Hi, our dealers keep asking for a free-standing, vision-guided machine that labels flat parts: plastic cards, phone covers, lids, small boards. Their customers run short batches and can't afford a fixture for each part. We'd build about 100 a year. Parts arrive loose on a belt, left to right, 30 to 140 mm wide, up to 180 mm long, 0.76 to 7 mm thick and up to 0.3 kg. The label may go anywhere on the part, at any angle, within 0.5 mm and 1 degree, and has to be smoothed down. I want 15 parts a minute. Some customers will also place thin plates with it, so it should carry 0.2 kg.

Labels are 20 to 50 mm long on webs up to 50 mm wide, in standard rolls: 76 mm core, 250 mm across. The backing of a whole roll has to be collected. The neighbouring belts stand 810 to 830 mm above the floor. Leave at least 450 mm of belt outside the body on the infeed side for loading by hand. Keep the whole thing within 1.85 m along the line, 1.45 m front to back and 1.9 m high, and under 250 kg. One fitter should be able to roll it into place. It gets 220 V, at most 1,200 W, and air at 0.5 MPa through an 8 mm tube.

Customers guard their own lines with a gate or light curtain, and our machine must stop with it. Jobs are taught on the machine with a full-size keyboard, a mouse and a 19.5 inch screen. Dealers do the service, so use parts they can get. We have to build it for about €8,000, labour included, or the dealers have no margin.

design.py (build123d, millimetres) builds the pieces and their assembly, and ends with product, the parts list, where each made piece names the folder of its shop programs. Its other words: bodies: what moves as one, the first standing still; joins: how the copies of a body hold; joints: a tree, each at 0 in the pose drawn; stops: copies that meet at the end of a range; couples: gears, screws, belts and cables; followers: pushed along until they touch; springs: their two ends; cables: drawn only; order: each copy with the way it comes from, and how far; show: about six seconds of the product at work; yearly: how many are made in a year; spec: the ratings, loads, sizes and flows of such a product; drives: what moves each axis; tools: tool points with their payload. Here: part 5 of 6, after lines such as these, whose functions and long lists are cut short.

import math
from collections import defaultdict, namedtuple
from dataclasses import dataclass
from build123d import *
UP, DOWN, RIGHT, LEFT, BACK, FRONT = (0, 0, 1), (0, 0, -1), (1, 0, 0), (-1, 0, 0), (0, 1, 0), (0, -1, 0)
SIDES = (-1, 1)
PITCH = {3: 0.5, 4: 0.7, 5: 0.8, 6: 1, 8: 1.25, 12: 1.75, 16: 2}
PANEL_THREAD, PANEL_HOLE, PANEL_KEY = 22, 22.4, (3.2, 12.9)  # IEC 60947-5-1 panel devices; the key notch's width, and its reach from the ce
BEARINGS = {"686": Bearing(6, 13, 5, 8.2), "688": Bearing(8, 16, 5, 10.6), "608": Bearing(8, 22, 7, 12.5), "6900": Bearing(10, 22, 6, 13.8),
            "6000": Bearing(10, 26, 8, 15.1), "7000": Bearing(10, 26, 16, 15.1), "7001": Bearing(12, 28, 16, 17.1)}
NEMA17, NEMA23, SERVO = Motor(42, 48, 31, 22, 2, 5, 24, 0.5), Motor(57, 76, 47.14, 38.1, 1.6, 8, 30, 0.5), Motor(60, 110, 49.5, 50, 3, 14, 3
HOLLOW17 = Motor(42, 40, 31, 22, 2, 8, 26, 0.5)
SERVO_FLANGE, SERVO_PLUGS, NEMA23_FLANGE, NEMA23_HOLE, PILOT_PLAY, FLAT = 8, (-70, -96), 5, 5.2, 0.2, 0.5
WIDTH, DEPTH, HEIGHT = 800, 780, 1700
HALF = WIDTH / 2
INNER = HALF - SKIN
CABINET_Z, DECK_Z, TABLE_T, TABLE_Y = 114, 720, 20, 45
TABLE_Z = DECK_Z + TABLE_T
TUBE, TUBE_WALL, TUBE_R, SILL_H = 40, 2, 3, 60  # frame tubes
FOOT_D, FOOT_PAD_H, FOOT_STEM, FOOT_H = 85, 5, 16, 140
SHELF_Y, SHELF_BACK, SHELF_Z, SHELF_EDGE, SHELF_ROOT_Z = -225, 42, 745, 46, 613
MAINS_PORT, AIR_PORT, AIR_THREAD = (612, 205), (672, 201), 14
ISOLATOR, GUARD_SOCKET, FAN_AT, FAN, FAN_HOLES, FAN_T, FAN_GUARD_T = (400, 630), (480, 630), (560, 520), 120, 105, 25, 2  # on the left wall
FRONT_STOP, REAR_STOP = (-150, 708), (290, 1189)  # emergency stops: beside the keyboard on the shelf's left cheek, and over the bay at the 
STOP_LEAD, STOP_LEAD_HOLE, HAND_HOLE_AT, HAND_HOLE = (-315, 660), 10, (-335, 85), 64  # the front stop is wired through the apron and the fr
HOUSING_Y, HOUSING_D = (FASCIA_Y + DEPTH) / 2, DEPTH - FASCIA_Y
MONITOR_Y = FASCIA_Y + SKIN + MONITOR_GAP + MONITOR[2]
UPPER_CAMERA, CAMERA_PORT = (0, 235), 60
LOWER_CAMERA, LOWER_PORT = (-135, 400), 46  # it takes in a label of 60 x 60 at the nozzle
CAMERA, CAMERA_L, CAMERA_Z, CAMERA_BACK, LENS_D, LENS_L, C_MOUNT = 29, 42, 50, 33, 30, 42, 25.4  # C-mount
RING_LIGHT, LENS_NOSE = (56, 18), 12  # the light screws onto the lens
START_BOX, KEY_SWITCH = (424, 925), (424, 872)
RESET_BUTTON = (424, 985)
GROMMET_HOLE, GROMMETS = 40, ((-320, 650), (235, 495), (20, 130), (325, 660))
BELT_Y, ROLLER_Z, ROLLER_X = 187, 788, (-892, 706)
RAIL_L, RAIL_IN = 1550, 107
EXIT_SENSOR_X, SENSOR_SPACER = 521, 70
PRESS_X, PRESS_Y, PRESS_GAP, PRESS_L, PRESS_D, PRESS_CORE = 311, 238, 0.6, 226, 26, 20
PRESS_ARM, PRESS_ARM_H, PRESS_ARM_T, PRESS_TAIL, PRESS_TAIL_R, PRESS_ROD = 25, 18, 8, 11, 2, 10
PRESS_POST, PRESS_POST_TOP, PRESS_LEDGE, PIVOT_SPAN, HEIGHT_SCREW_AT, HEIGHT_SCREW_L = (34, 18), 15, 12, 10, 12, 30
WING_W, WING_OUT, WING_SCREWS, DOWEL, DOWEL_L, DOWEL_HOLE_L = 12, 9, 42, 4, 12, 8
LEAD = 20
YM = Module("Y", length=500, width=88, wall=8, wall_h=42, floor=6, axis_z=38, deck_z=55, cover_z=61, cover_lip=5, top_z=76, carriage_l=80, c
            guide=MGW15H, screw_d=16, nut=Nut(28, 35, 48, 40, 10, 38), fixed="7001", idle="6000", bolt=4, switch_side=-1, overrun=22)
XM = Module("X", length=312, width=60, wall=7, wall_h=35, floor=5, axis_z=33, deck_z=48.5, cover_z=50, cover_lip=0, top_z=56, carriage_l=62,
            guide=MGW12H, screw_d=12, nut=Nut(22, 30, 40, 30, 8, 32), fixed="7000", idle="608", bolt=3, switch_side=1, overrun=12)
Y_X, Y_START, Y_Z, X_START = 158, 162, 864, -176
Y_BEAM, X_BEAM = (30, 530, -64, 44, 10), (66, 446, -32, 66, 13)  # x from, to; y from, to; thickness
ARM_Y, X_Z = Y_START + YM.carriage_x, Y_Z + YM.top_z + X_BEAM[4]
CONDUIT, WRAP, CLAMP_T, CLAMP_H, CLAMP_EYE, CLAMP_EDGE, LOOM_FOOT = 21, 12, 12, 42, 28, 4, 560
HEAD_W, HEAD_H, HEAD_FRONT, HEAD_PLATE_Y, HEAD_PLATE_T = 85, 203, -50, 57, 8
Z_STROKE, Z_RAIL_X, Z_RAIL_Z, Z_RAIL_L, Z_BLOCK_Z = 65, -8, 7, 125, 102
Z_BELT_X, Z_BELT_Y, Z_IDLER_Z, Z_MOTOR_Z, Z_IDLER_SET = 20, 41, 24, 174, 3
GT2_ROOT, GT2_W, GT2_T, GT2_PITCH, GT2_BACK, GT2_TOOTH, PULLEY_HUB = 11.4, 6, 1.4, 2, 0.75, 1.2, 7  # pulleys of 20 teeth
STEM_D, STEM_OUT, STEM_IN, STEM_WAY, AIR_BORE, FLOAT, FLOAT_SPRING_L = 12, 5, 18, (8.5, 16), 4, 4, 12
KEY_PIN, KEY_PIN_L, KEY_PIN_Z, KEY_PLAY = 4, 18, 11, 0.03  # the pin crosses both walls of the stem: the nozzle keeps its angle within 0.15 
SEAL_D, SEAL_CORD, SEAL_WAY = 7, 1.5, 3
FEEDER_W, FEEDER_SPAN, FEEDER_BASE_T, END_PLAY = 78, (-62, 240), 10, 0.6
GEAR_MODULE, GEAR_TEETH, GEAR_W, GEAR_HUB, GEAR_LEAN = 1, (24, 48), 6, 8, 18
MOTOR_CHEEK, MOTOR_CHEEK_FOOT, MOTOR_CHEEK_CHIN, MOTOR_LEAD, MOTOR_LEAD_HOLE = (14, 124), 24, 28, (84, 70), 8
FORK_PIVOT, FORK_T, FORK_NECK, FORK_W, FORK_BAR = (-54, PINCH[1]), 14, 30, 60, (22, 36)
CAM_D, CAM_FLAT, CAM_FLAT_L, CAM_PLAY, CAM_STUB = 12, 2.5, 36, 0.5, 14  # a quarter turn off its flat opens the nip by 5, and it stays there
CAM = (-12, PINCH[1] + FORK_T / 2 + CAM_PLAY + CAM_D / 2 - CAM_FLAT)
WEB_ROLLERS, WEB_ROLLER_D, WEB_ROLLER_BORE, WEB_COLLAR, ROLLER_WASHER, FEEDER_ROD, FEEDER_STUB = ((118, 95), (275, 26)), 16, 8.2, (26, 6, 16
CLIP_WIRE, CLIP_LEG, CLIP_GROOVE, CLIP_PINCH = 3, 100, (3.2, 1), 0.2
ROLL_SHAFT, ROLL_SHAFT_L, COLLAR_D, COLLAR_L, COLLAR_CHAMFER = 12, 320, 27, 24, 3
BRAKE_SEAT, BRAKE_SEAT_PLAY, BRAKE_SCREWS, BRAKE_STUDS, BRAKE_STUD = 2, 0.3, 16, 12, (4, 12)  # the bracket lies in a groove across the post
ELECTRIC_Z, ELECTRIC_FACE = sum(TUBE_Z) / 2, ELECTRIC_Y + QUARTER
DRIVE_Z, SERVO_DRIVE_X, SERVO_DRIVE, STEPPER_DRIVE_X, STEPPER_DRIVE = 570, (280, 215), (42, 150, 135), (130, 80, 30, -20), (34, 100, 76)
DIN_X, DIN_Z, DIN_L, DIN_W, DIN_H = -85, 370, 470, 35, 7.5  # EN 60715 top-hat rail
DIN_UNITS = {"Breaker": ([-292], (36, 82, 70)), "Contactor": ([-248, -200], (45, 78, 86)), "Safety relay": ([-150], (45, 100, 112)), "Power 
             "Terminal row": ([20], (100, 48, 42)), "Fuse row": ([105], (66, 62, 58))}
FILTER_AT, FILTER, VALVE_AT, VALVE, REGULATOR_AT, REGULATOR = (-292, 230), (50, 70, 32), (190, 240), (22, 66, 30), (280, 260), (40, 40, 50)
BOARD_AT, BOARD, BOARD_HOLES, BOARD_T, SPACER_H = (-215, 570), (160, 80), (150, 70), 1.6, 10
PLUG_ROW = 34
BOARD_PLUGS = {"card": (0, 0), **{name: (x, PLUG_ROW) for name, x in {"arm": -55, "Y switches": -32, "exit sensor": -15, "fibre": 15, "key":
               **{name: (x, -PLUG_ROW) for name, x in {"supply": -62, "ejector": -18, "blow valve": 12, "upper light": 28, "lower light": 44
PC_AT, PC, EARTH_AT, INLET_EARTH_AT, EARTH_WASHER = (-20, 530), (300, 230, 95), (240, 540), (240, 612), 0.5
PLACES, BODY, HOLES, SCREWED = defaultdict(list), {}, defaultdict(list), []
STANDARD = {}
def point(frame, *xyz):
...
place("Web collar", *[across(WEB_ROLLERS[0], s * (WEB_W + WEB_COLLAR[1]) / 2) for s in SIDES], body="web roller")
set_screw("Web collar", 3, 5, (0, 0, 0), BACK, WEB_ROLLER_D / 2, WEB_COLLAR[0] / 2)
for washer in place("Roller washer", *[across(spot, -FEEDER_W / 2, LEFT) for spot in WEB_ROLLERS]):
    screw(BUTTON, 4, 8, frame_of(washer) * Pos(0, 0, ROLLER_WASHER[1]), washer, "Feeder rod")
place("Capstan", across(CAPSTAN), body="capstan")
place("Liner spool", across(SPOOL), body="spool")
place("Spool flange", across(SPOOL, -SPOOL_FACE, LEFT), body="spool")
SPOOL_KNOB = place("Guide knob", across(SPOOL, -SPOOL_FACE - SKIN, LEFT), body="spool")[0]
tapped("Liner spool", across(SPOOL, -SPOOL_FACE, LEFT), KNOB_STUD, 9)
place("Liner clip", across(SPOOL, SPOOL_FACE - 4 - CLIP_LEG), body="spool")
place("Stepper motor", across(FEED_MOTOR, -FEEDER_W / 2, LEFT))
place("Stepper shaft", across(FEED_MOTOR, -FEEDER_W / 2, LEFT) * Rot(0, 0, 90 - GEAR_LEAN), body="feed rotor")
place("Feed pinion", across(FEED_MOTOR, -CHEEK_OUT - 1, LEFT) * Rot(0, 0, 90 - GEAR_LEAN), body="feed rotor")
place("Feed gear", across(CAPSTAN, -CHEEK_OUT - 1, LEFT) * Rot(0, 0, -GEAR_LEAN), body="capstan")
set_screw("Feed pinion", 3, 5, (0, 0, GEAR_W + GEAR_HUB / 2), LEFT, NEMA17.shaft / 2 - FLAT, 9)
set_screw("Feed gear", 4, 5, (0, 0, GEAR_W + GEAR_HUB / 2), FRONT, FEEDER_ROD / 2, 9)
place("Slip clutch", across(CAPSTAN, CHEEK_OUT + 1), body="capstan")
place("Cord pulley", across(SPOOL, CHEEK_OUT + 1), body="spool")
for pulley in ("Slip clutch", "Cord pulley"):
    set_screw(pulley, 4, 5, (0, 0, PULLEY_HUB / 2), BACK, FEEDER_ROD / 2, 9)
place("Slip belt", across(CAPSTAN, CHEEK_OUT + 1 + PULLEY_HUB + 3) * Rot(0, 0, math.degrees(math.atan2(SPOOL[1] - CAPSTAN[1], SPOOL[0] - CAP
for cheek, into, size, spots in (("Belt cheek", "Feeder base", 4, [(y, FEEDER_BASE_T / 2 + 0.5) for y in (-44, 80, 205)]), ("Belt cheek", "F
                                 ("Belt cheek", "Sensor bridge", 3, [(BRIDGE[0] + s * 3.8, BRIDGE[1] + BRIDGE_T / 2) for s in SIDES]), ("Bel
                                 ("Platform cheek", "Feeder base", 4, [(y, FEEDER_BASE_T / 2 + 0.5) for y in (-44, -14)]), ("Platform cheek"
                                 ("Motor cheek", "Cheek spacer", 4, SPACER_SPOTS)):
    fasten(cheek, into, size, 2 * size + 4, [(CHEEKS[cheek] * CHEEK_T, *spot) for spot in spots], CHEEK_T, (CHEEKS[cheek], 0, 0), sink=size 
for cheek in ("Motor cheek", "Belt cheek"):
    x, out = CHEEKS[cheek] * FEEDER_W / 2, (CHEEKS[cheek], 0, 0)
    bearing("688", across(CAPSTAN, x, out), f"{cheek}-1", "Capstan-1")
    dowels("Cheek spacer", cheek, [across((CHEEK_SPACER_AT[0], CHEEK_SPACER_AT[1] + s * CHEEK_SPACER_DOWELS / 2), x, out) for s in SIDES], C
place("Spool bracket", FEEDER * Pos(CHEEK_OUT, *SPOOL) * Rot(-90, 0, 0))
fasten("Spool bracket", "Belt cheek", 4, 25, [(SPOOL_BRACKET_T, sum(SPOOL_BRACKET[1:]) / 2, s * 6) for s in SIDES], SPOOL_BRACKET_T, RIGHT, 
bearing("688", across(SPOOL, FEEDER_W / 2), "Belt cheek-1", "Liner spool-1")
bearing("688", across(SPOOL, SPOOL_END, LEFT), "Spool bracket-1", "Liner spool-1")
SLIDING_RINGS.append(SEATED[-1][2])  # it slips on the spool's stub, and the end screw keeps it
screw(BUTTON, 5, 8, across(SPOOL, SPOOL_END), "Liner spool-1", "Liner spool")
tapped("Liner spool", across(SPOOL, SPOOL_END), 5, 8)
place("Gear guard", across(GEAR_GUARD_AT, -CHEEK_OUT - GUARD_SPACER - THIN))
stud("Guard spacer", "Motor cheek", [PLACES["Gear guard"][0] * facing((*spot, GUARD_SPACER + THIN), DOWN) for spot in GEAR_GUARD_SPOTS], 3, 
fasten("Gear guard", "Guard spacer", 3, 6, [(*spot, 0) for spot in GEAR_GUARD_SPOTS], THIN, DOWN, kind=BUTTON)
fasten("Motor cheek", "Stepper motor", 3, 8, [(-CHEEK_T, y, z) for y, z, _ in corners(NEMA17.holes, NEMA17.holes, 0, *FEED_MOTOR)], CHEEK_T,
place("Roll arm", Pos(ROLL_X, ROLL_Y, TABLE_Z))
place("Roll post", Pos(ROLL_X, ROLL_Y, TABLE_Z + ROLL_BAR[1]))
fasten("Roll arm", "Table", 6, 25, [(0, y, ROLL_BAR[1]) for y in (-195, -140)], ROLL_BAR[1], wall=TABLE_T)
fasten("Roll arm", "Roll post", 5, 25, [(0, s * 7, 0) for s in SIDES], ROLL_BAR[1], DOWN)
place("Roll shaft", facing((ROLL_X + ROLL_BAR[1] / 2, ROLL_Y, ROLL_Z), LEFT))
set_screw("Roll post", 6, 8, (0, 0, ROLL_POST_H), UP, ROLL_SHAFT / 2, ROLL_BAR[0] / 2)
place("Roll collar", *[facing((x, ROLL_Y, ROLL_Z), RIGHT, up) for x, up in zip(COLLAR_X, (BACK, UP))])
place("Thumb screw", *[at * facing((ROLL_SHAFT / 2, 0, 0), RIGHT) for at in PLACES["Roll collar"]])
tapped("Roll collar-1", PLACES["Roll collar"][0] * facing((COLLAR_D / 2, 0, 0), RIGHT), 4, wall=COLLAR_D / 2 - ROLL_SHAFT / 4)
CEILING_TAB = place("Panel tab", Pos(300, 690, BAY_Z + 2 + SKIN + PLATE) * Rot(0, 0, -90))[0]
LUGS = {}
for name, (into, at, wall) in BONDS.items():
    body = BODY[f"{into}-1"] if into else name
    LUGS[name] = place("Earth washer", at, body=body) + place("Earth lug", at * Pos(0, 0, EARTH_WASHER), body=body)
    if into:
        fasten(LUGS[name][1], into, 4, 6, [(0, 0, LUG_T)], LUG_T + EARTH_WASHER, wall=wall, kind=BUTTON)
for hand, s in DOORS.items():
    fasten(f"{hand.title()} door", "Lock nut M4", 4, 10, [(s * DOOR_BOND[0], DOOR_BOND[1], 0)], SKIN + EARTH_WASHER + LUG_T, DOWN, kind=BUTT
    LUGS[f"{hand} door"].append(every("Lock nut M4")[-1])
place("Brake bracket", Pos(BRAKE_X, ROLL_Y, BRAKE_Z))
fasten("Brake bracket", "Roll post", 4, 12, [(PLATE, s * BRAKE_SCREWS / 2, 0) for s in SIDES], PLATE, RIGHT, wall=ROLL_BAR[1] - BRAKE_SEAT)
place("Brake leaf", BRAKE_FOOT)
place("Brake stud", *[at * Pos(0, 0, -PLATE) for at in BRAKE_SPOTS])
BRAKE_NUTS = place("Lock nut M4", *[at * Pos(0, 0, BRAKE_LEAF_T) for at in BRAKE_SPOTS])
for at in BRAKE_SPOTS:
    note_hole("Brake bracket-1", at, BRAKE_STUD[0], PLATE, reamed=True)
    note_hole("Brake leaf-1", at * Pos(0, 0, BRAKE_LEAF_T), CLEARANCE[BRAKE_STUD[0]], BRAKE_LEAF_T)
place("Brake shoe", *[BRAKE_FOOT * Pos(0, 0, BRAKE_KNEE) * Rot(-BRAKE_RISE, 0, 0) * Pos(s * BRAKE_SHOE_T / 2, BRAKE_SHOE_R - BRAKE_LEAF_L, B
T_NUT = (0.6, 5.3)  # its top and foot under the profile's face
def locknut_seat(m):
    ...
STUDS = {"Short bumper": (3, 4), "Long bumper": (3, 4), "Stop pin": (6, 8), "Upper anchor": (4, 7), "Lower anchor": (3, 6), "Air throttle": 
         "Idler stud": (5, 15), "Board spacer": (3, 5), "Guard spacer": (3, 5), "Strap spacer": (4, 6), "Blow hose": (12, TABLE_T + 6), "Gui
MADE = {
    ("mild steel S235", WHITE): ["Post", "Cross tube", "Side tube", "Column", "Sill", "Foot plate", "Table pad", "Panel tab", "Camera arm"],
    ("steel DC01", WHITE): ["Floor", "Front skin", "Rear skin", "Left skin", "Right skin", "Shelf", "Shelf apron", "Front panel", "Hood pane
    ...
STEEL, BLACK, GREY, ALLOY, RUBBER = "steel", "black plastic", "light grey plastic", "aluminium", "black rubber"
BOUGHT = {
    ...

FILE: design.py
    "slotted optical switch 24 V": {"Slot switch": (BLACK, 4)},
    "urethane bumper 10 x 5, M3": {"Short bumper": (BLACK, 1.2)},
    "urethane bumper 10 x 15, M3": {"Long bumper": (BLACK, 2)},
    "urethane-sleeved steel stop pin 8 x 25, M6": {"Stop pin": (BLACK, 7)},
    "headed spring anchor 6 x 44, M4": {"Upper anchor": (STEEL, 11)},
    "headed spring anchor 6 x 17, M3": {"Lower anchor": (STEEL, 5)},
    "one-way air throttle with mounting stud": {"Air throttle": (BLACK, 12)},
    "vacuum ejector with supply and release valves, filter and switch, 24 V 2 W": {"Ejector": (BLACK, 90)},
    "rotary push-in elbow M5 for 4 mm tube": {"Union stem": ("brass", 6), "Union elbow": (BLACK, 5)},
}
STANDARD |= {"Foot nut": "ISO4035 M16", "Jack nut": "ISO4032 M4", "Dowel": f"ISO2338 {DOWEL}x{DOWEL_L}", "Key pin": f"ISO2338 {KEY_PIN}x{KEY_PIN_L}",
             "Pinch pin": f"ISO2338 {FEEDER_ROD}x{FORK_W}", "Shaft seal": f"ORING {SEAL_D - 2 * SEAL_CORD:g}x{SEAL_CORD}", "Brake stud": f"STUD M{BRAKE_STUD[0]}x{BRAKE_STUD[1]}"}
STANDARD |= {f"Lock nut M{size}": f"ISO10511 M{size}" for size in (4, 5)}
STANDARD |= {f"Bearing {number} {ring}": f"BEARING {number}" for number in BEARINGS if number[0] == "6" for ring in ("inner", "outer")}


def thread(male, d, pitch, z0, z1):
    return {"male": male, "d": d, "pitch": pitch, "from": [0, 0, z0], "to": [0, 0, z1]}


THREADS = defaultdict(list, {piece: [thread(True, d, PITCH[d], 0, -length)] for piece, (d, length) in STUDS.items()})
for piece in ("Stop button", "Reset button", "Guard socket", "Isolator", "Mains inlet", "Start box", "Key switch", "Latch barrel"):
    THREADS[piece].append(thread(True, PANEL_THREAD, 1.5, 0, -12))
for m in (YM, XM):
    THREADS[f"{m.name} ball screw"].append(thread(True, BEARINGS[m.fixed].bore, 1, *locknut_seat(m)))
    THREADS[f"{m.name} locknut"].append(thread(False, BEARINGS[m.fixed].bore, 1, 0, 8))
for piece, *sizes in (("T nut", False, 5, PITCH[5], -T_NUT[0], -T_NUT[1]), ("Ring nut", False, PANEL_THREAD, 1.5, 0, 5), ("Air inlet", True, AIR_THREAD, 1, 0, -24), ("Air inlet nut", False, AIR_THREAD, 1, 0, 4),
                      ("Levelling foot", True, FOOT_STEM, 2, 46, FOOT_H), ("Camera", False, C_MOUNT, 0.794, 0, 6), *[(f"{end} lens", True, C_MOUNT, 0.794, 0, 4) for end in ("Lower", "Upper")],
                      ("Upper lens", True, LENS_D, 0.75, LENS_NOSE - LENS_L, -LENS_L), ("Ring light", False, LENS_D, 0.75, RING_LIGHT[1], RING_LIGHT[1] - LENS_NOSE),
                      ("Thumb screw", True, 4, 0.7, 15, 0), ("R shaft", False, 5, 0.8, -HOLLOW17.length - R_TAIL, -HOLLOW17.length)):
    THREADS[piece].append(thread(*sizes))
for piece, holes in HOLES.items():
    THREADS[piece] += [{"male": False, "d": h.tap, "pitch": PITCH[h.tap], "from": h.at, "to": [a + b * h.tap_depth for a, b in zip(h.at, h.along)]} for h in holes if h.tap]

MADE["spring steel", STEEL] = ["Lift spring", "Float spring", "Nip spring"]
pieces = {piece: {"folder": piece.lower().replace(" ", "_"), "material": material, "finish": finish} for (material, finish), names in MADE.items() for piece in names}
pieces |= {piece: {"bought": unit, "finish": finish, "grams": grams} | ({"material": "rubber"} if "rubber" in finish else {}) for unit, parts in BOUGHT.items() for piece, (finish, grams) in parts.items()}
for piece in pieces:
    if THREADS[piece]:
        pieces[piece]["threads"] = THREADS[piece]
pieces |= {piece: {"bought": standard} for piece, standard in STANDARD.items()}
for piece in ("Drag leaf", "Liner clip", "Brake leaf"):
    pieces[piece]["flexible"] = True
for piece in ("Hinge pin", "Hinge socket"):
    pieces[piece]["material"] = "mild steel S235"


def joined(how, copy, *others):
    return [[copy, other, how] for other in every(*others)]


def to_nearest(how, names, piece):
    return [[copy, nearest(piece, frame_of(copy)), how] for copy in names]


# MIG welds on the tube frames; the sheets are stitched to them by TIG and their outer seams ground flush
joins = [
    *[[f"Cross tube-{k + 1}", f"Post-{k % 2 + p}", "weld"] for k in range(4) for p in (1, 3)],
    *[[f"Side tube-{k + 1}", f"Post-{k % 2 * 2 + p}", "weld"] for k in range(4) for p in (1, 2)],
    *joined("weld", "Floor-1", "Cross tube-1", "Cross tube-2", "Side tube-1", "Side tube-2", "Foot plate", *FLOOR_TABS),
    *to_nearest("weld", every("Table pad") + PLATE_TABS, "Side tube"), *to_nearest("weld", FRONT_TABS, "Post"),
    *joined("weld", "Front skin-1", "Post-1", "Post-3"), *joined("weld", "Rear skin-1", "Post-2", "Post-4", "Hinge pin"),
    *joined("weld", "Left skin-1", "Post-1", "Post-2", "Shelf", "Shelf apron"), *joined("weld", "Right skin-1", "Post-3", "Post-4", "Shelf", "Shelf apron"),
    *joined("weld", "Left door-1", "Hinge socket-1", "Hinge socket-2"), *joined("weld", "Right door-1", "Hinge socket-3", "Hinge socket-4"),
    *joined("weld", "Sill-1", "Column-1", "Column-2"), *joined("weld", "Sill-2", "Column-3", "Column-4"),
    *joined("weld", CAMERA_BEAM, "Column-1", "Column-3", "Camera arm"), *joined("weld", "Bay ceiling-1", "Column", CEILING_TAB), *to_nearest("weld", HOOD_TABS + STRAP_TABS, "Column"),
    *joined("weld", "Fascia-1", "Column-1", "Column-3", "Soffit", "Gusset cheek"), *joined("weld", "Rear fascia-1", "Column-2", "Column-4"),
    *joined("weld", "Hood shell-1", "Column", "Gusset strip", "Soffit", "Hood top"), *joined("weld", "Soffit-1", *SOFFIT_TABS), ["Head cheek-1", "Head cover-1", "weld"],
    *[[ring, seat, "press"] for housing, outer, inner, shaft in SEATED for ring, seat in ((outer, housing), (inner, shaft)) if ring not in SLIDING_RINGS],
    *[[pin, f"{owner}-1", "press"] for owner, pins in DOWELS.items() for pin in pins],
    *joined("press", "Table-1", "Grommet"), ["Key pin-1", "Nozzle holder-1", "press"], ["Press sleeve-1", "Press core-1", "press"], ["Pinch pin-1", "Pinch fork-1", "press"],
    ["Nozzle pad-1", "Nozzle-1", "glue"], ["Edge strip-1", "Head cover-1", "glue"], ["Liner clip-1", "Liner spool-1", "clamp"],
    *joined("press", "Brake bracket-1", "Brake stud"), *joined("glue", "Brake leaf-1", "Brake shoe"),  # the studs are clinched in after anodising; the felt is bonded with contact adhesive
    *[[unit, "DIN rail-1", "snap"] for unit in every(*DIN_UNITS)], ["Blanking plug-1", "Shelf apron-1", "snap"], ["Lead grommet-1", "Front skin-1", "snap"],
    ["Keyboard-1", "Shelf-1", "rests"], ["Mouse mat-1", "Shelf-1", "rests"], ["Mouse-1", "Mouse mat-1", "rests"],
]

def hinge(name, on, copy, **more):
    """A hinge about a copy's own z, which moves that copy's body."""
    return {"name": name, "type": "hinge", "on": on, "moves": BODY[copy], "at": point(frame_of(copy), 0, 0, 0), "axis": way(frame_of(copy), UP)} | more


def slide(name, on, copy, axis, stroke, **more):
    return {"name": name, "type": "slide", "on": on, "moves": BODY[copy], "at": point(frame_of(copy), 0, 0, 0), "axis": axis, "range": stroke} | more


DOOR_SWING = 182
TAIL_CORNER = (PRESS_TAIL - PRESS_TAIL_R, PRESS_ARM_H / 2 - PRESS_TAIL_R)
PRESS_LIFT = round(math.degrees(math.asin((PRESS_LEDGE - PRESS_TAIL_R) / math.hypot(*TAIL_CORNER)) - math.atan2(*TAIL_CORNER[::-1])), 1)
NIP_SWING = round(math.degrees(math.atan2(CAM_FLAT - CAM_PLAY, CAM[0] - FORK_PIVOT[0])), 2)
joints = [
    slide("y", "frame", "Y guide block-1", BACK, YM.stroke), slide("x", "arm", "X guide block-1", RIGHT, XM.stroke), slide("z", "head", "Z guide block-1", UP, [-Z_STROKE, 0]),
    hinge("r", "slide", "Nozzle holder-1", range=[-180, 180]), slide("float", "spindle", "Nozzle-1", UP, [0, FLOAT]),
    hinge("y screw", "frame", "Y ball screw-1"), hinge("x screw", "arm", "X ball screw-1"), hinge("z rotor", "head", "Z pulley-1"), hinge("z idler", "head", "Z idler-1"),
    hinge("belt", "frame", "Drive roller-1"), hinge("belt rotor", "frame", "Motor pulley-1"), hinge("idle roller", "frame", "Idle roller-1"),
    hinge("press arms", "frame", "Press rod-1", axis=FRONT, range=[0, PRESS_LIFT], holds_by="load"), hinge("press roller", "press arms", "Press core-1"),
    hinge("feed", "frame", "Capstan-1"), hinge("feed rotor", "frame", "Feed pinion-1", axis=RIGHT), hinge("spool", "frame", "Liner spool-1"),
    hinge("nip", "frame", "Pinch fork-1", at=point(across(FORK_PIVOT), 0, 0, 0), axis=LEFT, range=[0, NIP_SWING]), hinge("pinch roller", "pinch fork", "Pinch roller-1"),
    hinge("nip cam", "frame", "Nip cam-1", holds_by="hand"),
    hinge("web roller", "frame", "Web roller-1"), hinge("liner roller", "frame", "Web roller-2"),
    *[slide(name, "frame", plate, (0, s, 0), [0, travel], holds_by=[knob, plate]) for name, plate, knob, s, travel in GUIDES],
]
for k, (hand, s) in enumerate(DOORS.items()):
    joints += [hinge(f"{hand} door", "frame", f"Hinge socket-{2 * k + 1}", axis=(0, 0, -s), range=[0, DOOR_SWING], after={f"{hand} latch": 90}, lifts_off=True, holds_by="hand"),
               hinge(f"{hand} latch", f"{hand} door", f"Latch spindle-{k + 1}", axis=(0, s, 0), range=[0, 90], holds_by=[f"Latch barrel-{k + 1}", f"Latch spindle-{k + 1}"])]

stops = [{"joint": m.name.lower(), "at": end, "between": [f"{m.name} carriage-1", bumper]} for m in (YM, XM) for end, (bumper, _) in zip(m.stroke, FITTED[m.name]["bumpers"])]
stops += [{"joint": "z", "at": end, "between": ["Z slide-1", "Stop pin-1"]} for end in (-Z_STROKE, 0)]
stops += [{"joint": "float", "at": end, "between": ["Nozzle-1", "Key pin-1"]} for end in (0, FLOAT)]
stops += [{"joint": "press arms", "at": end, "between": [copy, "Press post-1"]} for end, copy in ((0, JACKS["Press arm-2"][0]), (PRESS_LIFT, "Press arm-2"))]
stops += [{"joint": name, "at": end, "between": [plate, knob]} for name, plate, knob, s, travel in GUIDES for end in (0, travel)]

Z_FEED = 20 * GT2_PITCH / 360  # mm a degree, with 20 teeth
couples = [
    *[{"follows": f"{n.lower()} screw", "drive": n.lower(), "ratio": -360 / LEAD, "between": [f"{n} ball screw-1", f"{n} ball nut-1"], "unit": True} for n in "YX"],
    {"follows": "z rotor", "drive": "z", "ratio": -1 / Z_FEED, "between": ["Z pulley-1", "Belt clamp-1"], "belt": "Z belt-1"},
    {"follows": "z idler", "drive": "z rotor", "between": ["Z idler-1", "Z pulley-1"], "belt": "Z belt-1"},
    {"follows": "belt rotor", "drive": "belt", "between": ["Motor pulley-1", "Roller pulley-1"], "belt": "Drive belt-1"},
    {"follows": "idle roller", "drive": "belt", "between": ["Idle roller-1", "Drive roller-1"], "belt": "Conveyor belt-1"},
    {"follows": "feed rotor", "drive": "feed", "ratio": -GEAR_TEETH[1] / GEAR_TEETH[0], "between": ["Feed pinion-1", "Feed gear-1"]},
    {"follows": "spool", "drive": "feed", "between": ["Cord pulley-1", "Slip clutch-1"], "belt": "Slip belt-1"},  # the clutch slips as the coil grows
    {"follows": "pinch roller", "drive": "feed", "between": ["Pinch roller-1", "Capstan-1"], "friction": True},
]

# The bay is open, so the user's line guards it, through the guard socket.
# The servos give 1.27 N m, 3.8 at peak, through a lead of 20 at 90%; the steppers are rated at speed and peak at their holding torque
drives = [
    *[{"joint": n.lower(), "by": FITTED[n]["motor"], "rated": 350, "peak": 1050, "speed": 1000} for n in "YX"],
    {"joint": "z", "by": ["Stepper motor-1", "Stepper shaft-1"], "rated": 50, "peak": 75, "speed": 300},
    {"joint": "r", "by": ["R motor-1", "R shaft-1"], "rated": 0.3, "peak": 0.4, "speed": 720},
    {"joint": "belt", "by": ["Belt motor-1", "Belt motor shaft-1"], "rated": 2, "peak": 3.4, "speed": 940},
    {"joint": "feed", "by": ["Stepper motor-2", "Stepper shaft-2"], "rated": 0.8, "peak": 0.95, "speed": 715},
]

# ---------------------------------------------------------------- order of assembly


def put(*names, side=UP, travel=60):
    return [{"put": [name for n in names for name in ([n] if n[0] == "@" else every(n))], "from": side, "travel": travel}]


def screws(owner, *into, then=()):
    """The screws through a piece or copy, one step for each side that they come from; then: their further way out."""
    sets = defaultdict(list)
    for copy, target, name, side, length in SCREWED:
        if copy in every(owner) and (target in into or not into):
            sets[side, length].append(name)
    return [{"put": names} | ({"path": [[v * (length + 2) for v in side], *then]} if then else {"from": side, "travel": length + 6}) for (side, length), names in sets.items()]


def fit(*names, side=UP, travel=60):
    return put(*names, side=side, travel=travel) + [step for name in names for step in screws(name)]


def along_z(*names, travel=30, sign=1):
    """Each copy comes in along its own z."""
    return [step for copy in every(*names) for step in put(copy, side=way(frame_of(copy), (0, 0, sign)), travel=travel)]


def group(name, *steps):
    return [{"group": name, "steps": sum(steps, [])}]


def wind(belt):  # endless belts are slipped on slack from the side
    return [{"put": every(belt), "in_place": "wound"}]


def bond(name):
    """Toothed washer, ring terminal, and the screw or nut on them."""
    return along_z(*LUGS[name]) + screws(LUGS[name][1])


def jack(owner):
    """An adjusting screw goes in with its lock nut on it."""
    bolt, nut = JACKS[owner]
    return group(bolt, put(bolt), along_z(nut, sign=-1)) + put(f"@{bolt}", side=way(frame_of(bolt), UP), travel=30)


def rings(housing, side, travel=25):
    return [step for seat, outer, inner, _ in SEATED if seat == housing for step in put(outer, inner, side=side, travel=travel)]


def housed(housing, side):
    """A housing with its bearings pressed in, built aside."""
    return group(housing, put(housing), rings(housing, side))


def module_steps(n, forward, *more):
    back, (motor, rotor), bumpers = tuple(-v for v in forward), FITTED[n]["motor"], FITTED[n]["bumpers"]
    return group(
        f"{n} module", put(f"{n} channel"), along_z(*DOWELS[f"{n} channel"]), fit(f"{n} rail"), put(f"{n} guide block", side=forward, travel=200), fit(f"{n} carriage"), put(*DOWELS[f"{n} carriage"]),
        put(f"{n} ball screw", f"{n} ball nut", side=forward, travel=560), screws(f"{n} ball nut"),
        group(f"{n} fixed end", put(f"{n} bearing block"), put(*bumpers[1], side=back)), put(f"@{n} fixed end", side=forward), screws(f"{n} bearing block"),
        rings(f"{n} bearing block-1", forward, 60), fit(f"{n} bearing cap", side=forward), put(f"{n} locknut", side=forward), rings(f"{n} end block-1", back),
        group(f"{n} idle end", put(f"{n} end block"), put(*bumpers[0], side=forward)), put(f"@{n} idle end", side=back), screws(f"{n} end block"),
        put(f"{n} motor bracket", side=forward), put(f"{n} coupling", side=forward), put(motor, rotor, side=forward), screws(motor), screws(f"{n} coupling"),
        fit(f"{n} cover"), along_z(f"{n} flag"), screws(f"{n} flag"), *more)


# The press rod goes into its front bearing while an anvil reaches that through the post; a flat die then presses both rings of the rear one home
FRONT_PIVOT, REAR_PIVOT = ([step] for step in rings("Press post-1", BACK))


def rail_nuts(side):
    return put(*[nut for nut in every("T nut") if side * (frame_of(nut).position.Y - BELT_Y) > 0], side=RIGHT, travel=RAIL_L + 20)

order = sum([
    # the welded cabinet
    put("Floor"), put("Foot plate", side=DOWN), put("Cross tube-1", "Cross tube-2"), put("Side tube-1", "Side tube-2"), put("Post"), put("Cross tube-3", "Cross tube-4"), put("Side tube-3", "Side tube-4"),
    put("Table pad"), put(*FLOOR_TABS), put(*FRONT_TABS, side=FRONT), put(*PLATE_TABS, side=BACK), put("Front skin", side=FRONT), put("Rear skin", side=BACK), put("Left skin", side=LEFT), put("Right skin", side=RIGHT),
    put("Shelf apron", side=FRONT), put("Shelf"), put("Hinge pin", side=BACK),
    *[put(f"Castor plate-{k}", f"Castor fork-{k}", f"Castor wheel-{k}", side=DOWN) for k in range(1, 5)],
    *[[{"put": screws("Castor plate")[0]["put"][k::2], "path": [[0, 0, -12.5], [0, s * 80, 0]]}] for k, s in enumerate(SIDES)],
    *[group(f"foot {k}", put(f"Levelling foot-{k}", f"Foot pad-{k}"), put(f"Foot nut-{k}")) + put(f"@foot {k}", side=DOWN) for k in range(1, 5)],
    # electrics
    put(LUGS["inlet"][0], LUGS["cabinet"][0], travel=650), fit("Computer", LUGS["inlet"][1], LUGS["cabinet"][1], travel=650),
    group("electrics", put("Electrical plate"), fit("DIN rail", side=BACK), put(*DIN_UNITS, side=BACK), fit(*PLATE_UNITS, side=BACK), put("Board spacer", side=BACK), fit("Interface board", side=BACK), bond("plate")),
    [{"put": ["@electrics"], "path": [[0, 20, 0], [0, 0, 650]]}], screws("Electrical plate"), put("Fan", side=RIGHT), screws("Left skin"), put(*FAN_NUTS, side=RIGHT),
    along_z(*ON_PANEL["Left skin"][:-1], *ON_PANEL["Right skin"], "Air inlet", "Air inlet nut", "Lead grommet", travel=50),
    [{"put": ON_PANEL["Left skin"][-1:], "path": [[HAND_HOLE_AT[0] + INNER, 0, 0], [0, 0, -120]]}], along_z("Blanking plug"),
    # doors
    *[group(f"{hand} door", put(f"{hand.title()} door"), put(f"Hinge socket-{2 * k - 1}", f"Hinge socket-{2 * k}", side=(s, 0, 0)), put(f"Latch barrel-{k}", f"Latch spindle-{k}", side=BACK),
            put(f"Ring nut-{k}", side=FRONT), screws(f"{hand.title()} door"), bond(f"{hand} door"))
      + [{"put": [f"@{hand} door"], "path": [[0, 0, 21], [0, 60, 0]]}] + put(f"Latch cam-{k}", side=FRONT) + screws(f"Latch cam-{k}", then=[[0, -60, 0], [0, 0, 200]]) for k, (hand, s) in enumerate(DOORS.items(), 1)],
    # table
    group("table", put("Table"), put("Riser", "Grommet"), group("press post", put("Press post"), FRONT_PIVOT), put("@press post"),
          screws("Table", "Riser", "Press post"), put("Camera bracket-1", side=DOWN), screws("Camera bracket-1", "Table"), bond("table"),
          group("lower camera", put("Camera-1"), put("Lower lens")), put("@lower camera", side=FRONT), screws("Camera bracket-1", "Camera")),
    put("@table", travel=140), screws("Table", "Table pad"), fit("Coaxial light", "Cable duct", "Amplifier plate", "Conveyor seat", "Conduit clamp-2", "Cable clamp-3"), fit("Fibre amplifier"),
    # feeder
    group("feeder", put("Belt cheek"), rings("Belt cheek-1", LEFT), put("Nip cam", "Capstan", "Liner spool", side=LEFT),
          group("fork", put("Pinch fork"), put("Pinch roller"), put("Pinch pin", side=LEFT, travel=70)), put("@fork", side=DOWN), put("Feeder rod", "Sensor bridge", side=LEFT, travel=100),
          put("Nip spring", side=DOWN), put("Feeder base", side=DOWN), group("spacer", put("Cheek spacer"), along_z(*DOWELS["Cheek spacer"])), put("@spacer", side=LEFT), screws("Belt cheek"),
          group("guide roller", put("Web roller-1"), fit("Web collar", side=LEFT, travel=70)), put("@guide roller", side=LEFT, travel=100), put("Web roller-2", side=LEFT, travel=100), fit("Roller washer", side=LEFT),
          group("feed drive", put("Motor cheek"), rings("Motor cheek-1", RIGHT), put("Stepper motor-2", "Stepper shaft-2", side=RIGHT), screws("Motor cheek", "Stepper motor")),
          put("@feed drive", side=LEFT), screws("Motor cheek", "Cheek spacer"), fit("Platform cheek", side=LEFT), fit("Nip knob", side=LEFT), fit("Peel blade", "Pick platform"),
          fit("Feed gear", side=LEFT), fit("Feed pinion", side=LEFT), fit("Slip clutch", "Cord pulley", side=RIGHT), put("Guard spacer", side=LEFT), fit("Gear guard", side=LEFT),
          housed("Spool bracket-1", RIGHT), put("@Spool bracket-1", side=RIGHT), screws("Spool bracket"), screws("Liner spool"), wind("Slip belt"),
          put("Spool flange", side=LEFT), put(SPOOL_KNOB, side=LEFT), put("Liner clip", side=LEFT, travel=CLIP_LEG), fit("Drag leaf"), put("Fibre head")),
    put("@feeder"), screws("Feeder base"),
    # conveyor
    group("conveyor", put("Conveyor rail-2"), rail_nuts(1), put("Belt bed", side=FRONT), group("front rail", put("Conveyor rail-1"), rail_nuts(-1)), put("@front rail", side=FRONT), screws("Belt bed"),
          housed("Drive plate-1", FRONT), put("@Drive plate-1", side=BACK), screws("Drive plate", "T nut"), fit("End plate-3", side=BACK),
          group("drive roller", put("Drive roller"), rings("End plate-1", FRONT)), put("@drive roller", side=FRONT),  # the rollers' bearings are pressed on at the bench, by their inner rings
          group("idle roller", put("Idle roller"), rings("End plate-2", FRONT), rings("End plate-3", BACK)), put("@idle roller", side=FRONT), wind("Conveyor belt"),
          fit("End plate-2", side=FRONT), fit("End plate-1", side=FRONT),
          along_z("Tension block"), screws("Tension block", "T nut"), *map(jack, every("Tension block")), screws("T nut"), fit("Conveyor tie", side=DOWN),
          put("Belt motor", "Belt motor shaft", side=FRONT), screws("Belt motor", then=[[0, -NEMA23.length, 0]]),
          fit("Motor pulley", "Roller pulley", side=BACK), wind("Drive belt"), put("Sensor spacer", side=BACK), fit("Drive guard", "Exit sensor", side=BACK), fit("Cable clip", side=FRONT)),
    put("@conveyor", travel=120), put("Conveyor bracket"), screws("Conveyor bracket"), put("Front guide", "Rear guide"), put(*[knob for knob in every("Guide knob") if knob != SPOOL_KNOB]),
    group("press roller", put("Press core"), put("Press sleeve", side=FRONT, travel=PRESS_L + 10), housed("Press arm-1", BACK), put("@Press arm-1", side=FRONT), housed("Press arm-2", FRONT), put("@Press arm-2", side=BACK),
          put("Press rod", side=BACK, travel=PRESS_L + 50), screws("Press arm", "shaft")),
    put("@press roller", side=FRONT, travel=20), REAR_PIVOT, jack("Press arm-2"),
    # robot
    put("Y beam"), screws("Y beam", "Riser"), fit(*FITTED["Y"]["switches"]), module_steps("Y", BACK, bond("robot")), put("@Y module"),
    *[[{"put": screws("Y beam", "Y channel")[0]["put"][4 * k:4 * k + 4], "path": [[0, 0, -18], [s * 700, 0, 0]]}] for k, s in enumerate(SIDES)],
    put("X beam"), screws("X beam", "Y carriage"), fit(*FITTED["X"]["switches"], "Cable clamp-2"), fit("Conduit clamp-1", side=DOWN, travel=20), module_steps("X", RIGHT, bond("arm")), put("@X module"), screws("X beam", "X channel"),
    group("head", put("Saddle"), fit("Ejector"), fit("Cable clamp-1", side=DOWN), put("Head plate", side=FRONT), screws("Head plate", "Saddle"),
          put("Idler stud", "Z idler", side=FRONT), put("Lock nut M5", side=BACK)), [{"put": ["@head"], "path": [[0, 0, 8], [0, -4, 0], [0, 0, 100]]}], screws("Saddle"),
    fit("Z rail", side=FRONT), put("Z guide block"), put("Stepper motor-1", "Stepper shaft-1", side=BACK), screws("Head plate", "Stepper motor"), fit("Z pulley", Z_SWITCH, side=FRONT),
    put("Stop pin", "Upper anchor", side=FRONT), wind("Z belt"),
    group("slide", put("Motor shelf"), put("R motor", "R shaft"), screws("Motor shelf", "R motor"), put("Union stem", "Union elbow"),
          group("slide plate", put("Z slide"), put("Lower anchor", side=FRONT), fit("Z flag", side=LEFT)), put("@slide plate", side=BACK), screws("Motor shelf", "Z slide"),
          group("tool", put("Nozzle"), put("Nozzle pad", side=DOWN), put("Float spring"), put("Nozzle holder"), put("Key pin", side=RIGHT), put("Shaft seal")), put("@tool", side=DOWN), screws("Nozzle holder")),
    put("@slide", side=FRONT), screws("Z slide"), fit("Belt clamp", side=FRONT), put("Lift spring", side=LEFT),
    group("cover", put("Head cover"), put("Head cheek", side=LEFT), wind("Edge strip")),  # the strip is bent along the notch as it is stuck on
    put("@cover", side=FRONT, travel=130), screws("Head cover"), screws("Head cheek"), put("Air throttle", side=RIGHT),
    group("roll stand", put("Roll arm"), put("Roll post"), screws("Roll arm", "Roll post"), put("Roll shaft", side=LEFT), screws("Roll post"), put("Roll collar", side=LEFT, travel=ROLL_SHAFT_L), along_z("Thumb screw")),
    put("@roll stand"), screws("Roll arm", "Table"), put("Blow hose", "Hose nozzle"),
    group("unwind brake", put("Brake bracket"), put("Brake stud", side=FRONT), put("Brake leaf", side=BACK), put(*BRAKE_NUTS, side=BACK), along_z("Brake shoe")),
    [{"put": ["@unwind brake"], "path": [[2 * BRAKE_SEAT, 0, 0], [0, 200, 0]]}], screws("Brake bracket"),
    # the welded housing
    group("housing", put("Bay ceiling"), put(CEILING_TAB), put("Column-1", "Column-2", side=LEFT), put("Column-3", "Column-4", side=RIGHT), put("Sill", side=DOWN), put(CAMERA_BEAM, *STRAP_TABS, *HOOD_TABS, side=BACK),
          put("Camera arm", "Fascia", side=FRONT), put("Rear fascia", side=BACK), put("Soffit", side=FRONT), put(*SOFFIT_TABS),
          put("Gusset cheek", side=DOWN), put("Gusset strip", side=DOWN), put("Hood shell", side=FRONT, travel=DEPTH + 20), put("Hood top"),
          along_z(*ON_PANEL["Hood shell"], *ON_PANEL["Rear fascia"], travel=60), bond("housing")),
    put("@housing", travel=450), *[screws(sill, then=[[0, 0, SILL_H + 10], [-s * TUBE, 0, 0], [0, HOUSING_D, 0]]) for sill, s in zip(every("Sill"), SIDES)],
    group("upper camera", put("Camera-2"), put("Upper lens", side=DOWN), put("Ring light", side=DOWN), put("Camera bracket-2", side=BACK), screws("Camera bracket-2", "Camera")),
    put("@upper camera", side=DOWN, travel=150), screws("Camera bracket-2", "Camera arm", then=[[0, 0, -100]]), fit("Soffit panel", side=DOWN, travel=120),
    put("Strap spacer", side=BACK, travel=450), group("monitor", put("Monitor", "Monitor screen"), put("Monitor strap", side=BACK), screws("Monitor strap", "Monitor")),
    [{"put": ["@monitor"], "path": [[0, 60, 0], [0, 0, 60], [0, 450, 0]]}], screws("Monitor strap", "Strap spacer"), fit("Hood panel", side=BACK),
    # front panel, and what lies on the shelf
    [{"put": ["Front panel-1"], "turn": {"at": [0, 0, SHELF_ROOT_Z], "axis": RIGHT, "angle": -5}, "path": [[0, 0.3, -2], [0, -1, -10], [0, -300, 0]]}], screws("Front panel"),
    put("Keyboard", "Mouse mat"), put("Mouse"),
], [])

# ---------------------------------------------------------------- cables and tubes


def lead(d, *route, finish=RUBBER):
    """A cable through corners (x, y, z) on the frame, or (x, y, z, body), each rounded to four diameters."""
    route = list(dict.fromkeys(route))
    spots, owners = [Vector(p[:3]) for p in route], [p[3] if len(p) > 3 else "frame" for p in route]
    runs = [b - a for a, b in zip(spots, spots[1:])]
    through = [(owners[0], spots[0], runs[0])]
    for owner, spot, before, after in zip(owners[1:], spots[1:], runs, runs[1:]):
        cut = min(4 * d, 0.48 * before.length, 0.48 * after.length)
        through += [(owner, spot - before.normalized() * cut, before), (owner, spot + after.normalized() * cut, after)]
    through.append((owners[-1], spots[-1], runs[-1]))
    return {"d": d, "finish": finish, "through": [[owner, [round(v, 1) for v in spot], [round(v, 3) for v in run.normalized()]] for owner, spot, run in through]}


def in_head(x, y, z, body="head"):
    return (*point(HEAD, x, y, z), body)


def on_arm(*spots):
    return [(*spot, "arm") for spot in spots]


def down_through(grommet, dx, dy, top, bottom):
    return [(GROMMETS[grommet][0] + dx, GROMMETS[grommet][1] + dy, z) for z in (top, bottom)]


def terminal(unit, end, dx, y, z):
    """From a rail unit's upper (1) or lower (-1) terminals, straight to the height z."""
    x, size = frame_of(every(unit)[0]).position.X, DIN_UNITS[unit.partition("-")[0]][1]
    return [(x + dx, y, DIN_Z + end * size[1] / 2), (x + dx, y, z)]


def drive_plug(x, size, end, y):
    """From a drive's upper (1) or lower (-1) plug, straight back to y."""
    z = DRIVE_Z + end * size[1] / 4
    return [(x, ELECTRIC_FACE + size[2] + 12, z), (x, y, z)]


def board_plug(name, y):
    """From a plug on the interface board, straight back to y."""
    x, face, z = point(frame_of("Interface board-1"), *BOARD_PLUGS[name], BOARD_T)
    return [(x, face, z), (x, y, z)]


def pc_port(dx, z):
    """From the PC's rear sockets, out and up to the height z."""
    x, y = PC_AT[0] + dx, PC_AT[1] + PC[1] / 2
    return [(x, y, 165), (x, y + 55, 165), (x, y + 55, z)]


def servo_plugs(n):
    return [point(frame_of(FITTED[n]["motor"][0]), 0, SERVO.square / 2 + 10, z) for z in SERVO_PLUGS]

def lug(name):
    """Straight out of an earth terminal's barrel."""
    return [(*point(frame_of(LUGS[name][1]), 0, y, 3), BODY[LUGS[name][1]]) for y in (19, 45)]


def core(d, source, dx, dy, mouth, finish=RUBBER):
    """From the cabinet up through the robot's grommet into a sleeve."""
    return lead(d, *source, *down_through(1, dx, dy, LOOM_LOW, 680)[::-1], mouth, finish=finish)


AIR, EARTH, FIBRE = "blue plastic", "green rubber", "grey rubber"
LOOM_X, LOOM_Y, SADDLE_LOOM_Y = CLAMPS[3][1].position.X, CLAMPS[1][1].position.Y, CLAMPS[0][1].position.Y
LOOM_LOW, LOOM_MID, LOOM_TOP = TABLE_Z + CLAMP_EYE, X_Z - X_BEAM[4] - CLAMP_EYE, X_Z + CLAMP_EYE
LOOM_BOW, CONDUIT_FOOT, CONDUIT_HEAD = 830, (LOOM_X, LOOM_FOOT - CLAMP_T, LOOM_LOW), (LOOM_X, 545, LOOM_MID, "arm")
Y_WRAP = [(CLAMPS[4][1].position.X, y, LOOM_LOW) for y in (LOOM_FOOT - CLAMP_T, 745)]
SERVO_FOOT, STEPPER_FOOT = DRIVE_Z - SERVO_DRIVE[1] / 2, DRIVE_Z - STEPPER_DRIVE[1] / 2
cables = [
    # mains
    lead(8, (HALF - 24, *MAINS_PORT), (310, *MAINS_PORT), (310, MAINS_PORT[0], 275), (-290, MAINS_PORT[0], 275), (-290, MAINS_PORT[0], ISOLATOR[1]), (-290, *ISOLATOR), (45 - HALF, *ISOLATOR)),
    lead(6, (-360, ISOLATOR[0], ISOLATOR[1] - 9.5), (-360, ISOLATOR[0], 465), *terminal("Breaker", 1, 0, 345, 465)[::-1]),
    lead(6, *terminal("Breaker", -1, 0, 322, FILTER_AT[1] + FILTER[1] / 2)),
    lead(6, (FILTER_AT[0] + FILTER[0] / 2, 320, FILTER_AT[1]), *terminal("Terminal row", -1, -25, 320, FILTER_AT[1])[::-1]),
    lead(4, *terminal("Terminal row", 1, -40, 322, 465), *terminal("Power supply", 1, 15, 322, 465)[::-1]),
    lead(6, *terminal("Terminal row", 1, -28, 322, 478), *terminal("Contactor-1", 1, 0, 322, 478)[::-1]),
    lead(6, *terminal("Contactor-1", -1, 0, 322, 285), *terminal("Contactor-2", -1, 0, 322, 285)[::-1]),
    *[lead(6, *terminal("Contactor-2", 1, 0, y, 455), (x, y, 455), (x, y, SERVO_FOOT)) for x, y in zip(SERVO_DRIVE_X, (350, 360))],
    lead(6, *terminal("Terminal row", -1, 0, 325, 165), (20, PC_AT[1] - PC[1] / 2, 165)),
    lead(6, *terminal("Terminal row", 1, 20, 325, 430), (150, 650, 430), *down_through(3, -9, 0, 830, 600)[::-1], (371, 660, 860), (371, 660, 1246), (120, 660, 1246), (120, MONITOR_Y, 1246)),
    # earth: the supply's lands on a stud of its own beside the inlet; the next stud on the same welded floor feeds the terminal row
    lead(4, (HALF - 24, MAINS_PORT[0], MAINS_PORT[1] - 7), (335, MAINS_PORT[0], MAINS_PORT[1] - 7), (335, MAINS_PORT[0], 140), *lug("inlet")[::-1], finish=EARTH),
    lead(4, *terminal("Power supply", -1, 15, 325, 265), *terminal("Terminal row", -1, -40, 325, 265)[::-1], finish=EARTH),
    lead(4, *terminal("Terminal row", -1, 36, 325, 140), (EARTH_AT[0], 360, 140), *lug("cabinet")[::-1], finish=EARTH),
    lead(3, *terminal("Terminal row", -1, 44, 318, 295), *lug("plate")[::-1], finish=EARTH),
    lead(3, *terminal("Terminal row", 1, 36, 325, 420), (330, 325, 420), (330, 340, 700), *lug("table")[::-1], finish=EARTH),
    lead(3, *terminal("Terminal row", 1, 28, 325, 420), (165, 650, 420), *down_through(3, 0, 0, 830, 590)[::-1], (380, 660, 860), (380, 690, 1190), *lug("housing")[::-1], finish=EARTH),
    *[lead(3, *terminal("Terminal row", -1, 24 + 4 * s, 330, 245), (s * 200, 400, 245), (s * 300, 730, 245), (s * 160, 730, 300), (s * 160, 765, 200, f"{hand} door"), *lug(f"{hand} door")[::-1], finish=EARTH)
      for hand, s in DOORS.items()],
    # 24 V: 1.5 mm2 from the supply to the fuse row, straight and through both contactors; 0.75 mm2 from the fuses to the drives, 0.5 mm2 to relay and board
    lead(6, *terminal("Power supply", -1, 15, 344, 262), *terminal("Fuse row", -1, -22, 344, 262)[::-1]),
    lead(6, *terminal("Power supply", -1, -15, 345, 255), *terminal("Contactor-1", -1, -12, 345, 255)[::-1]),
    lead(6, *terminal("Contactor-1", 1, -12, 338, 450), *terminal("Contactor-2", 1, -12, 338, 450)[::-1]),
    lead(6, *terminal("Contactor-2", -1, -12, 336, 272), *terminal("Fuse row", -1, 15, 336, 272)[::-1]),
    *[lead(5, *terminal("Fuse row", 1, 25 - 8 * k, 342, 488 - 8 * k), (x, 342, 488 - 8 * k), (x, 342, STEPPER_FOOT)) for k, x in enumerate(STEPPER_DRIVE_X)],
    lead(4, *terminal("Fuse row", 1, -26, 332, 447), *terminal("Safety relay", 1, 16, 372, 447)[::-1]),
    lead(4, *terminal("Fuse row", 1, -18, 332, 432), (60, 430, 440), (-153, 430, 470), *board_plug("supply", 430)[::-1]),
    # stop circuit: both buttons and the guard socket, each contactor's coil and mirror contact, the servos' STO, the steppers' enable, and the signal to the board
    lead(5, (45 - HALF, *FRONT_STOP), (STOP_LEAD[0], *FRONT_STOP), *[(STOP_LEAD[0], y, STOP_LEAD[1]) for y in (-60, 90)], (-310, 150, 520), (-378, 220, 505), (-378, 385, 505),
         *terminal("Safety relay", 1, -16, 385, 505)[::-1]),
    lead(5, (REAR_STOP[0], DEPTH - 45, REAR_STOP[1]), (REAR_STOP[0], 700, REAR_STOP[1]), (388, 668, 1215), (388, 668, 860), *down_through(3, 8, 8, 830, 498), (-166, 600, 498),
         *terminal("Safety relay", 1, -16, 398, 498)[::-1]),
    lead(5, (24 - HALF, *GUARD_SOCKET), (-335, *GUARD_SOCKET), (-335, GUARD_SOCKET[0], 490), *terminal("Safety relay", 1, -16, 372, 490)[::-1]),
    *[lead(4, *terminal("Safety relay", -1, 0, y, 288), *terminal(contactor, -1, 12, y, 288)[::-1]) for contactor, y in zip(every("Contactor"), (370, 360))],
    *[lead(4, *terminal("Safety relay", 1, 8, y, 462), (x, y, 462), (x, y, SERVO_FOOT)) for x, y in zip(SERVO_DRIVE_X, (385, 395))],
    *[lead(3, *terminal("Safety relay", 1, 0, 368, 497), (x, 368, 497), (x, 368, STEPPER_FOOT)) for x in STEPPER_DRIVE_X],
    lead(3, *terminal("Safety relay", 1, -8, 392, BOARD_AT[1] + PLUG_ROW), *board_plug("stop", 392)[::-1]),
    # the controller's leads
    lead(3, (25 - INNER, FAN_AT[0] - 50, FAN_AT[1] + 40), (-320, FAN_AT[0] - 50, FAN_AT[1] + 40), *board_plug("fan", 420)[::-1]),
    lead(8, *pc_port(-130, BOARD_AT[1]), (PC_AT[0] - 130, 520, BOARD_AT[1]), *board_plug("card", 420)[::-1]),
    *[lead(5, *pc_port(130 - 15 * k, DRIVE_Z - size[1] / 4), *drive_plug(x, size, -1, 500)[::-1])
      for k, (x, size) in enumerate([(x, SERVO_DRIVE) for x in SERVO_DRIVE_X] + [(x, STEPPER_DRIVE) for x in STEPPER_DRIVE_X])],
    # Y motor: power with earth, encoder and the robot's bond, in a spiral wrap on the table
    *[core(d, drive_plug(SERVO_DRIVE_X[0], SERVO_DRIVE, end, 500), *spot, Y_WRAP[0]) for d, end, spot in ((7, 1, (-11, 4)), (5, -1.4, (-12, -3)))],
    core(3, [*terminal("Terminal row", 1, 44, 325, 470), (170, 480, 470)], -6, 10, Y_WRAP[0], EARTH),
    lead(WRAP, *Y_WRAP),
    *[lead(d, Y_WRAP[1], (Y_WRAP[1][0], y, LOOM_LOW), (x, y, LOOM_LOW), (x, y, z)) for d, (x, y, z) in zip((7, 5), servo_plugs("Y"))],
    lead(3, *lug("robot"), (Y_X, 770, 800), (Y_WRAP[1][0], 775, LOOM_LOW), Y_WRAP[1], finish=EARTH),
    # The conduit rolls beside Y with the X, Z and R leads, the switches' and the ejector's, the arm's bond and the air; it is long enough for the whole stroke
    *[core(d, drive_plug(SERVO_DRIVE_X[1], SERVO_DRIVE, end, 500), *spot, CONDUIT_FOOT) for d, end, spot in ((7, 1, (9, 6)), (5, -1.4, (13, 0)))],
    *[core(4, drive_plug(x, STEPPER_DRIVE, 1, 480 + 20 * k), 3, 11 - 7 * k, CONDUIT_FOOT) for k, x in enumerate(STEPPER_DRIVE_X[:2])],
    core(5, board_plug("arm", 520), 7, -3, CONDUIT_FOOT), core(3, board_plug("ejector", 510), 1, -2, CONDUIT_FOOT),
    lead(CONDUIT, CONDUIT_FOOT, (LOOM_X, LOOM_BOW, LOOM_LOW), (LOOM_X, LOOM_BOW, LOOM_MID), CONDUIT_HEAD),
    *[lead(d, CONDUIT_HEAD, *on_arm((LOOM_X, front, LOOM_MID), (x + 30, front, LOOM_MID), (x + 30, 545, LOOM_MID - 8), (x, y, LOOM_MID - 14), (x, y, z))) for d, front, (x, y, z) in zip((7, 5), (497, 487), servo_plugs("X"))],
    core(3, [*terminal("Terminal row", 1, 44, 318, 480), (176, 470, 480)], 12, -7, CONDUIT_FOOT, EARTH),
    lead(3, *lug("arm"), *on_arm((330, *lug("arm")[1][1:3]), (330, 477, LOOM_MID), (LOOM_X, 477, LOOM_MID)), CONDUIT_HEAD, finish=EARTH),
    # a spiral wrap rolls behind X to the saddle
    lead(WRAP, CONDUIT_HEAD, *on_arm((LOOM_X, 468, LOOM_MID), (346, 468, LOOM_MID), (346, LOOM_Y, LOOM_TOP), (190, LOOM_Y, LOOM_TOP), (130, 720, 960), (-115, 720, 960)),
         (-115, SADDLE_LOOM_Y, LOOM_TOP, "head"), (70, SADDLE_LOOM_Y, LOOM_TOP, "head"), (60, 640, 1050, "head"), in_head(55, 95, 120)),
    # in the head: Z motor, R motor with encoder, home switch, ejector, and the vacuum tube; those to the slide arch up with slack for its stroke
    lead(7, in_head(55, 95, 120), in_head(108, 70, 135), in_head(108, 70, 168), in_head(41, 80, Z_MOTOR_Z)),
    lead(4, in_head(55, 95, 120), in_head(66, 26, 120), in_head(72, 26, 172), in_head(33, 24, 172), in_head(33, -10, 195), in_head(33, -40, 170), in_head(33, -40, 60, "slide"),
         in_head(35, 0, 40, "slide"), in_head(21, 0, 35, "slide")),
    lead(2.5, in_head(55, 95, 120), in_head(56, 48, 140), in_head(60, 32, 194), in_head(8, 32, 199), in_head(-14, 36, 199), in_head(-14, 46, 175), in_head(-34, 52, 172), in_head(-34, 55, 155)),
    lead(4, in_head(55, 95, 120), in_head(50, 118, 112), in_head(32, 118, 110)),
    lead(4, in_head(10, 124, 119), in_head(10, 124, 150), in_head(70, 124, 160), in_head(70, 90, HEAD_H - 6), in_head(54, 67, HEAD_H - 6)),
    lead(4, in_head(54, 55, HEAD_H - 6), in_head(60, 24, 186), in_head(25, 22, 186), in_head(-30, -5, 192), in_head(-30, -40, 150), in_head(0, -42, 77, "slide"), in_head(0, -16, 77, "slide")),
    # limit switches
    *[lead(2.5, point(frame_of(s), 0, -6.5, 5), point(frame_of(s), 0, -16 - 3 * k, 5), *down_through(1, 3 * k - 8, -11, Y_Z + 5, 660)) for k, s in enumerate(FITTED["Y"]["switches"])],
    lead(5, *down_through(1, -5, -11, 660, 630), *board_plug("Y switches", 530)[::-1]),
    *[lead(2.5, (*point(frame_of(s), 0, 6.5, 5), "arm"), (*point(frame_of(s), 0, 23 - 3 * k, 5), "arm"), (170, 643 - 3 * k, X_Z + 5, "arm"), (215, LOOM_Y, LOOM_TOP - 4, "arm")) for k, s in enumerate(FITTED["X"]["switches"])],
    # conveyor and feeder
    lead(5, *drive_plug(STEPPER_DRIVE_X[2], STEPPER_DRIVE, 1, 640), *down_through(0, 0, -10, 765, 595)[::-1], (-330, 345, 745), (-700, 345, 745), (-700, 280, 729), (-756.5, 280, 729)),
    lead(5, *drive_plug(STEPPER_DRIVE_X[3], STEPPER_DRIVE, 1, 560), *down_through(1, -5, -4, TABLE_Z + MOTOR_LEAD[1], 645)[::-1],
         *[point(FEEDER, x, *MOTOR_LEAD) for x in (100, NEMA17.length - FEEDER_W / 2)]),
    lead(4, *board_plug("exit sensor", 470), *down_through(1, 8, -11, 760, 690)[::-1], (335, 460, 744), (335, 345, 744), (440, 345, 744), (440, 393, 810), (EXIT_SENSOR_X - 25, 393, 810)),
    lead(3, *board_plug("fibre", 500), *down_through(0, 6, 10, 760, 670)[::-1], (-290, 753, 760), (-244, 753, 760)),
    lead(2.2, (-238, 750, 772), (-238, 750, 810), (-285, 750, 850), (-200, 720, 900), (-40, 610, 890), *[point(PLACES["Fibre head"][0], 0, -1.2, z) for z in (32, 8)], finish=FIBRE),
    lead(2.2, (-232, 750, 772), (-232, 750, 835), (-170, 720, 865), (-40, 610, 880), *[point(PLACES["Fibre head"][0], 0, 1.2, z) for z in (29, 8)], finish=FIBRE),
    # key switch and start button to the board, reset button to the safety relay
    *[lead(4, (12 - HALF, y, z), (-378, y, z), (-386 + 6 * k, 406, z - 25), (-386 + 6 * k, 406, 810 + 6 * k), (-348 + 6 * k, 406, 810 + 6 * k), (-348 + 6 * k, 406, 744), (-348 + 6 * k, 570, 744),
           *down_through(0, *spot, 785 - 8 * k, 650 + 10 * k), *end[::-1])
      for k, ((y, z), spot, end) in enumerate([(KEY_SWITCH, (-10, -4), board_plug("key", 520)), (START_BOX, (-10, 4), board_plug("start", 520)),
                                               (RESET_BUTTON, (-3, 10), [*terminal("Safety relay", 1, 0, 400, 485), (-150, 560, 485)])])],
    # cameras, lights, monitor, keyboard and mouse
    lead(5, *pc_port(-70, 480), (*LOWER_CAMERA, 480), (*LOWER_CAMERA, DECK_Z - CAMERA_Z - CAMERA_L)),
    lead(3, *board_plug("lower light", 540), *down_through(0, 1, 0, 772, 536)[::-1], (-230, LOWER_CAMERA[1], 750), (LOWER_CAMERA[0] - COAXIAL[0] / 2, LOWER_CAMERA[1], 750)),
    lead(5, *pc_port(0, 640), *down_through(3, 0, 8, 830, 640)[::-1], (380, 668, 860), (380, 668, 1640), (0, 668, 1640), (*UPPER_CAMERA, 1640), point(PLACES["Camera"][1], 0, 0, CAMERA_L)),
    lead(3, *board_plug("upper light", 680), *down_through(3, 8, 0, 830, 536)[::-1], (388, 660, 860), (388, 660, 1570), (-70, 450, 1570),
         (-70, UPPER_CAMERA[1], 1570), (-70, UPPER_CAMERA[1], 1508), (-28, UPPER_CAMERA[1], 1508)),
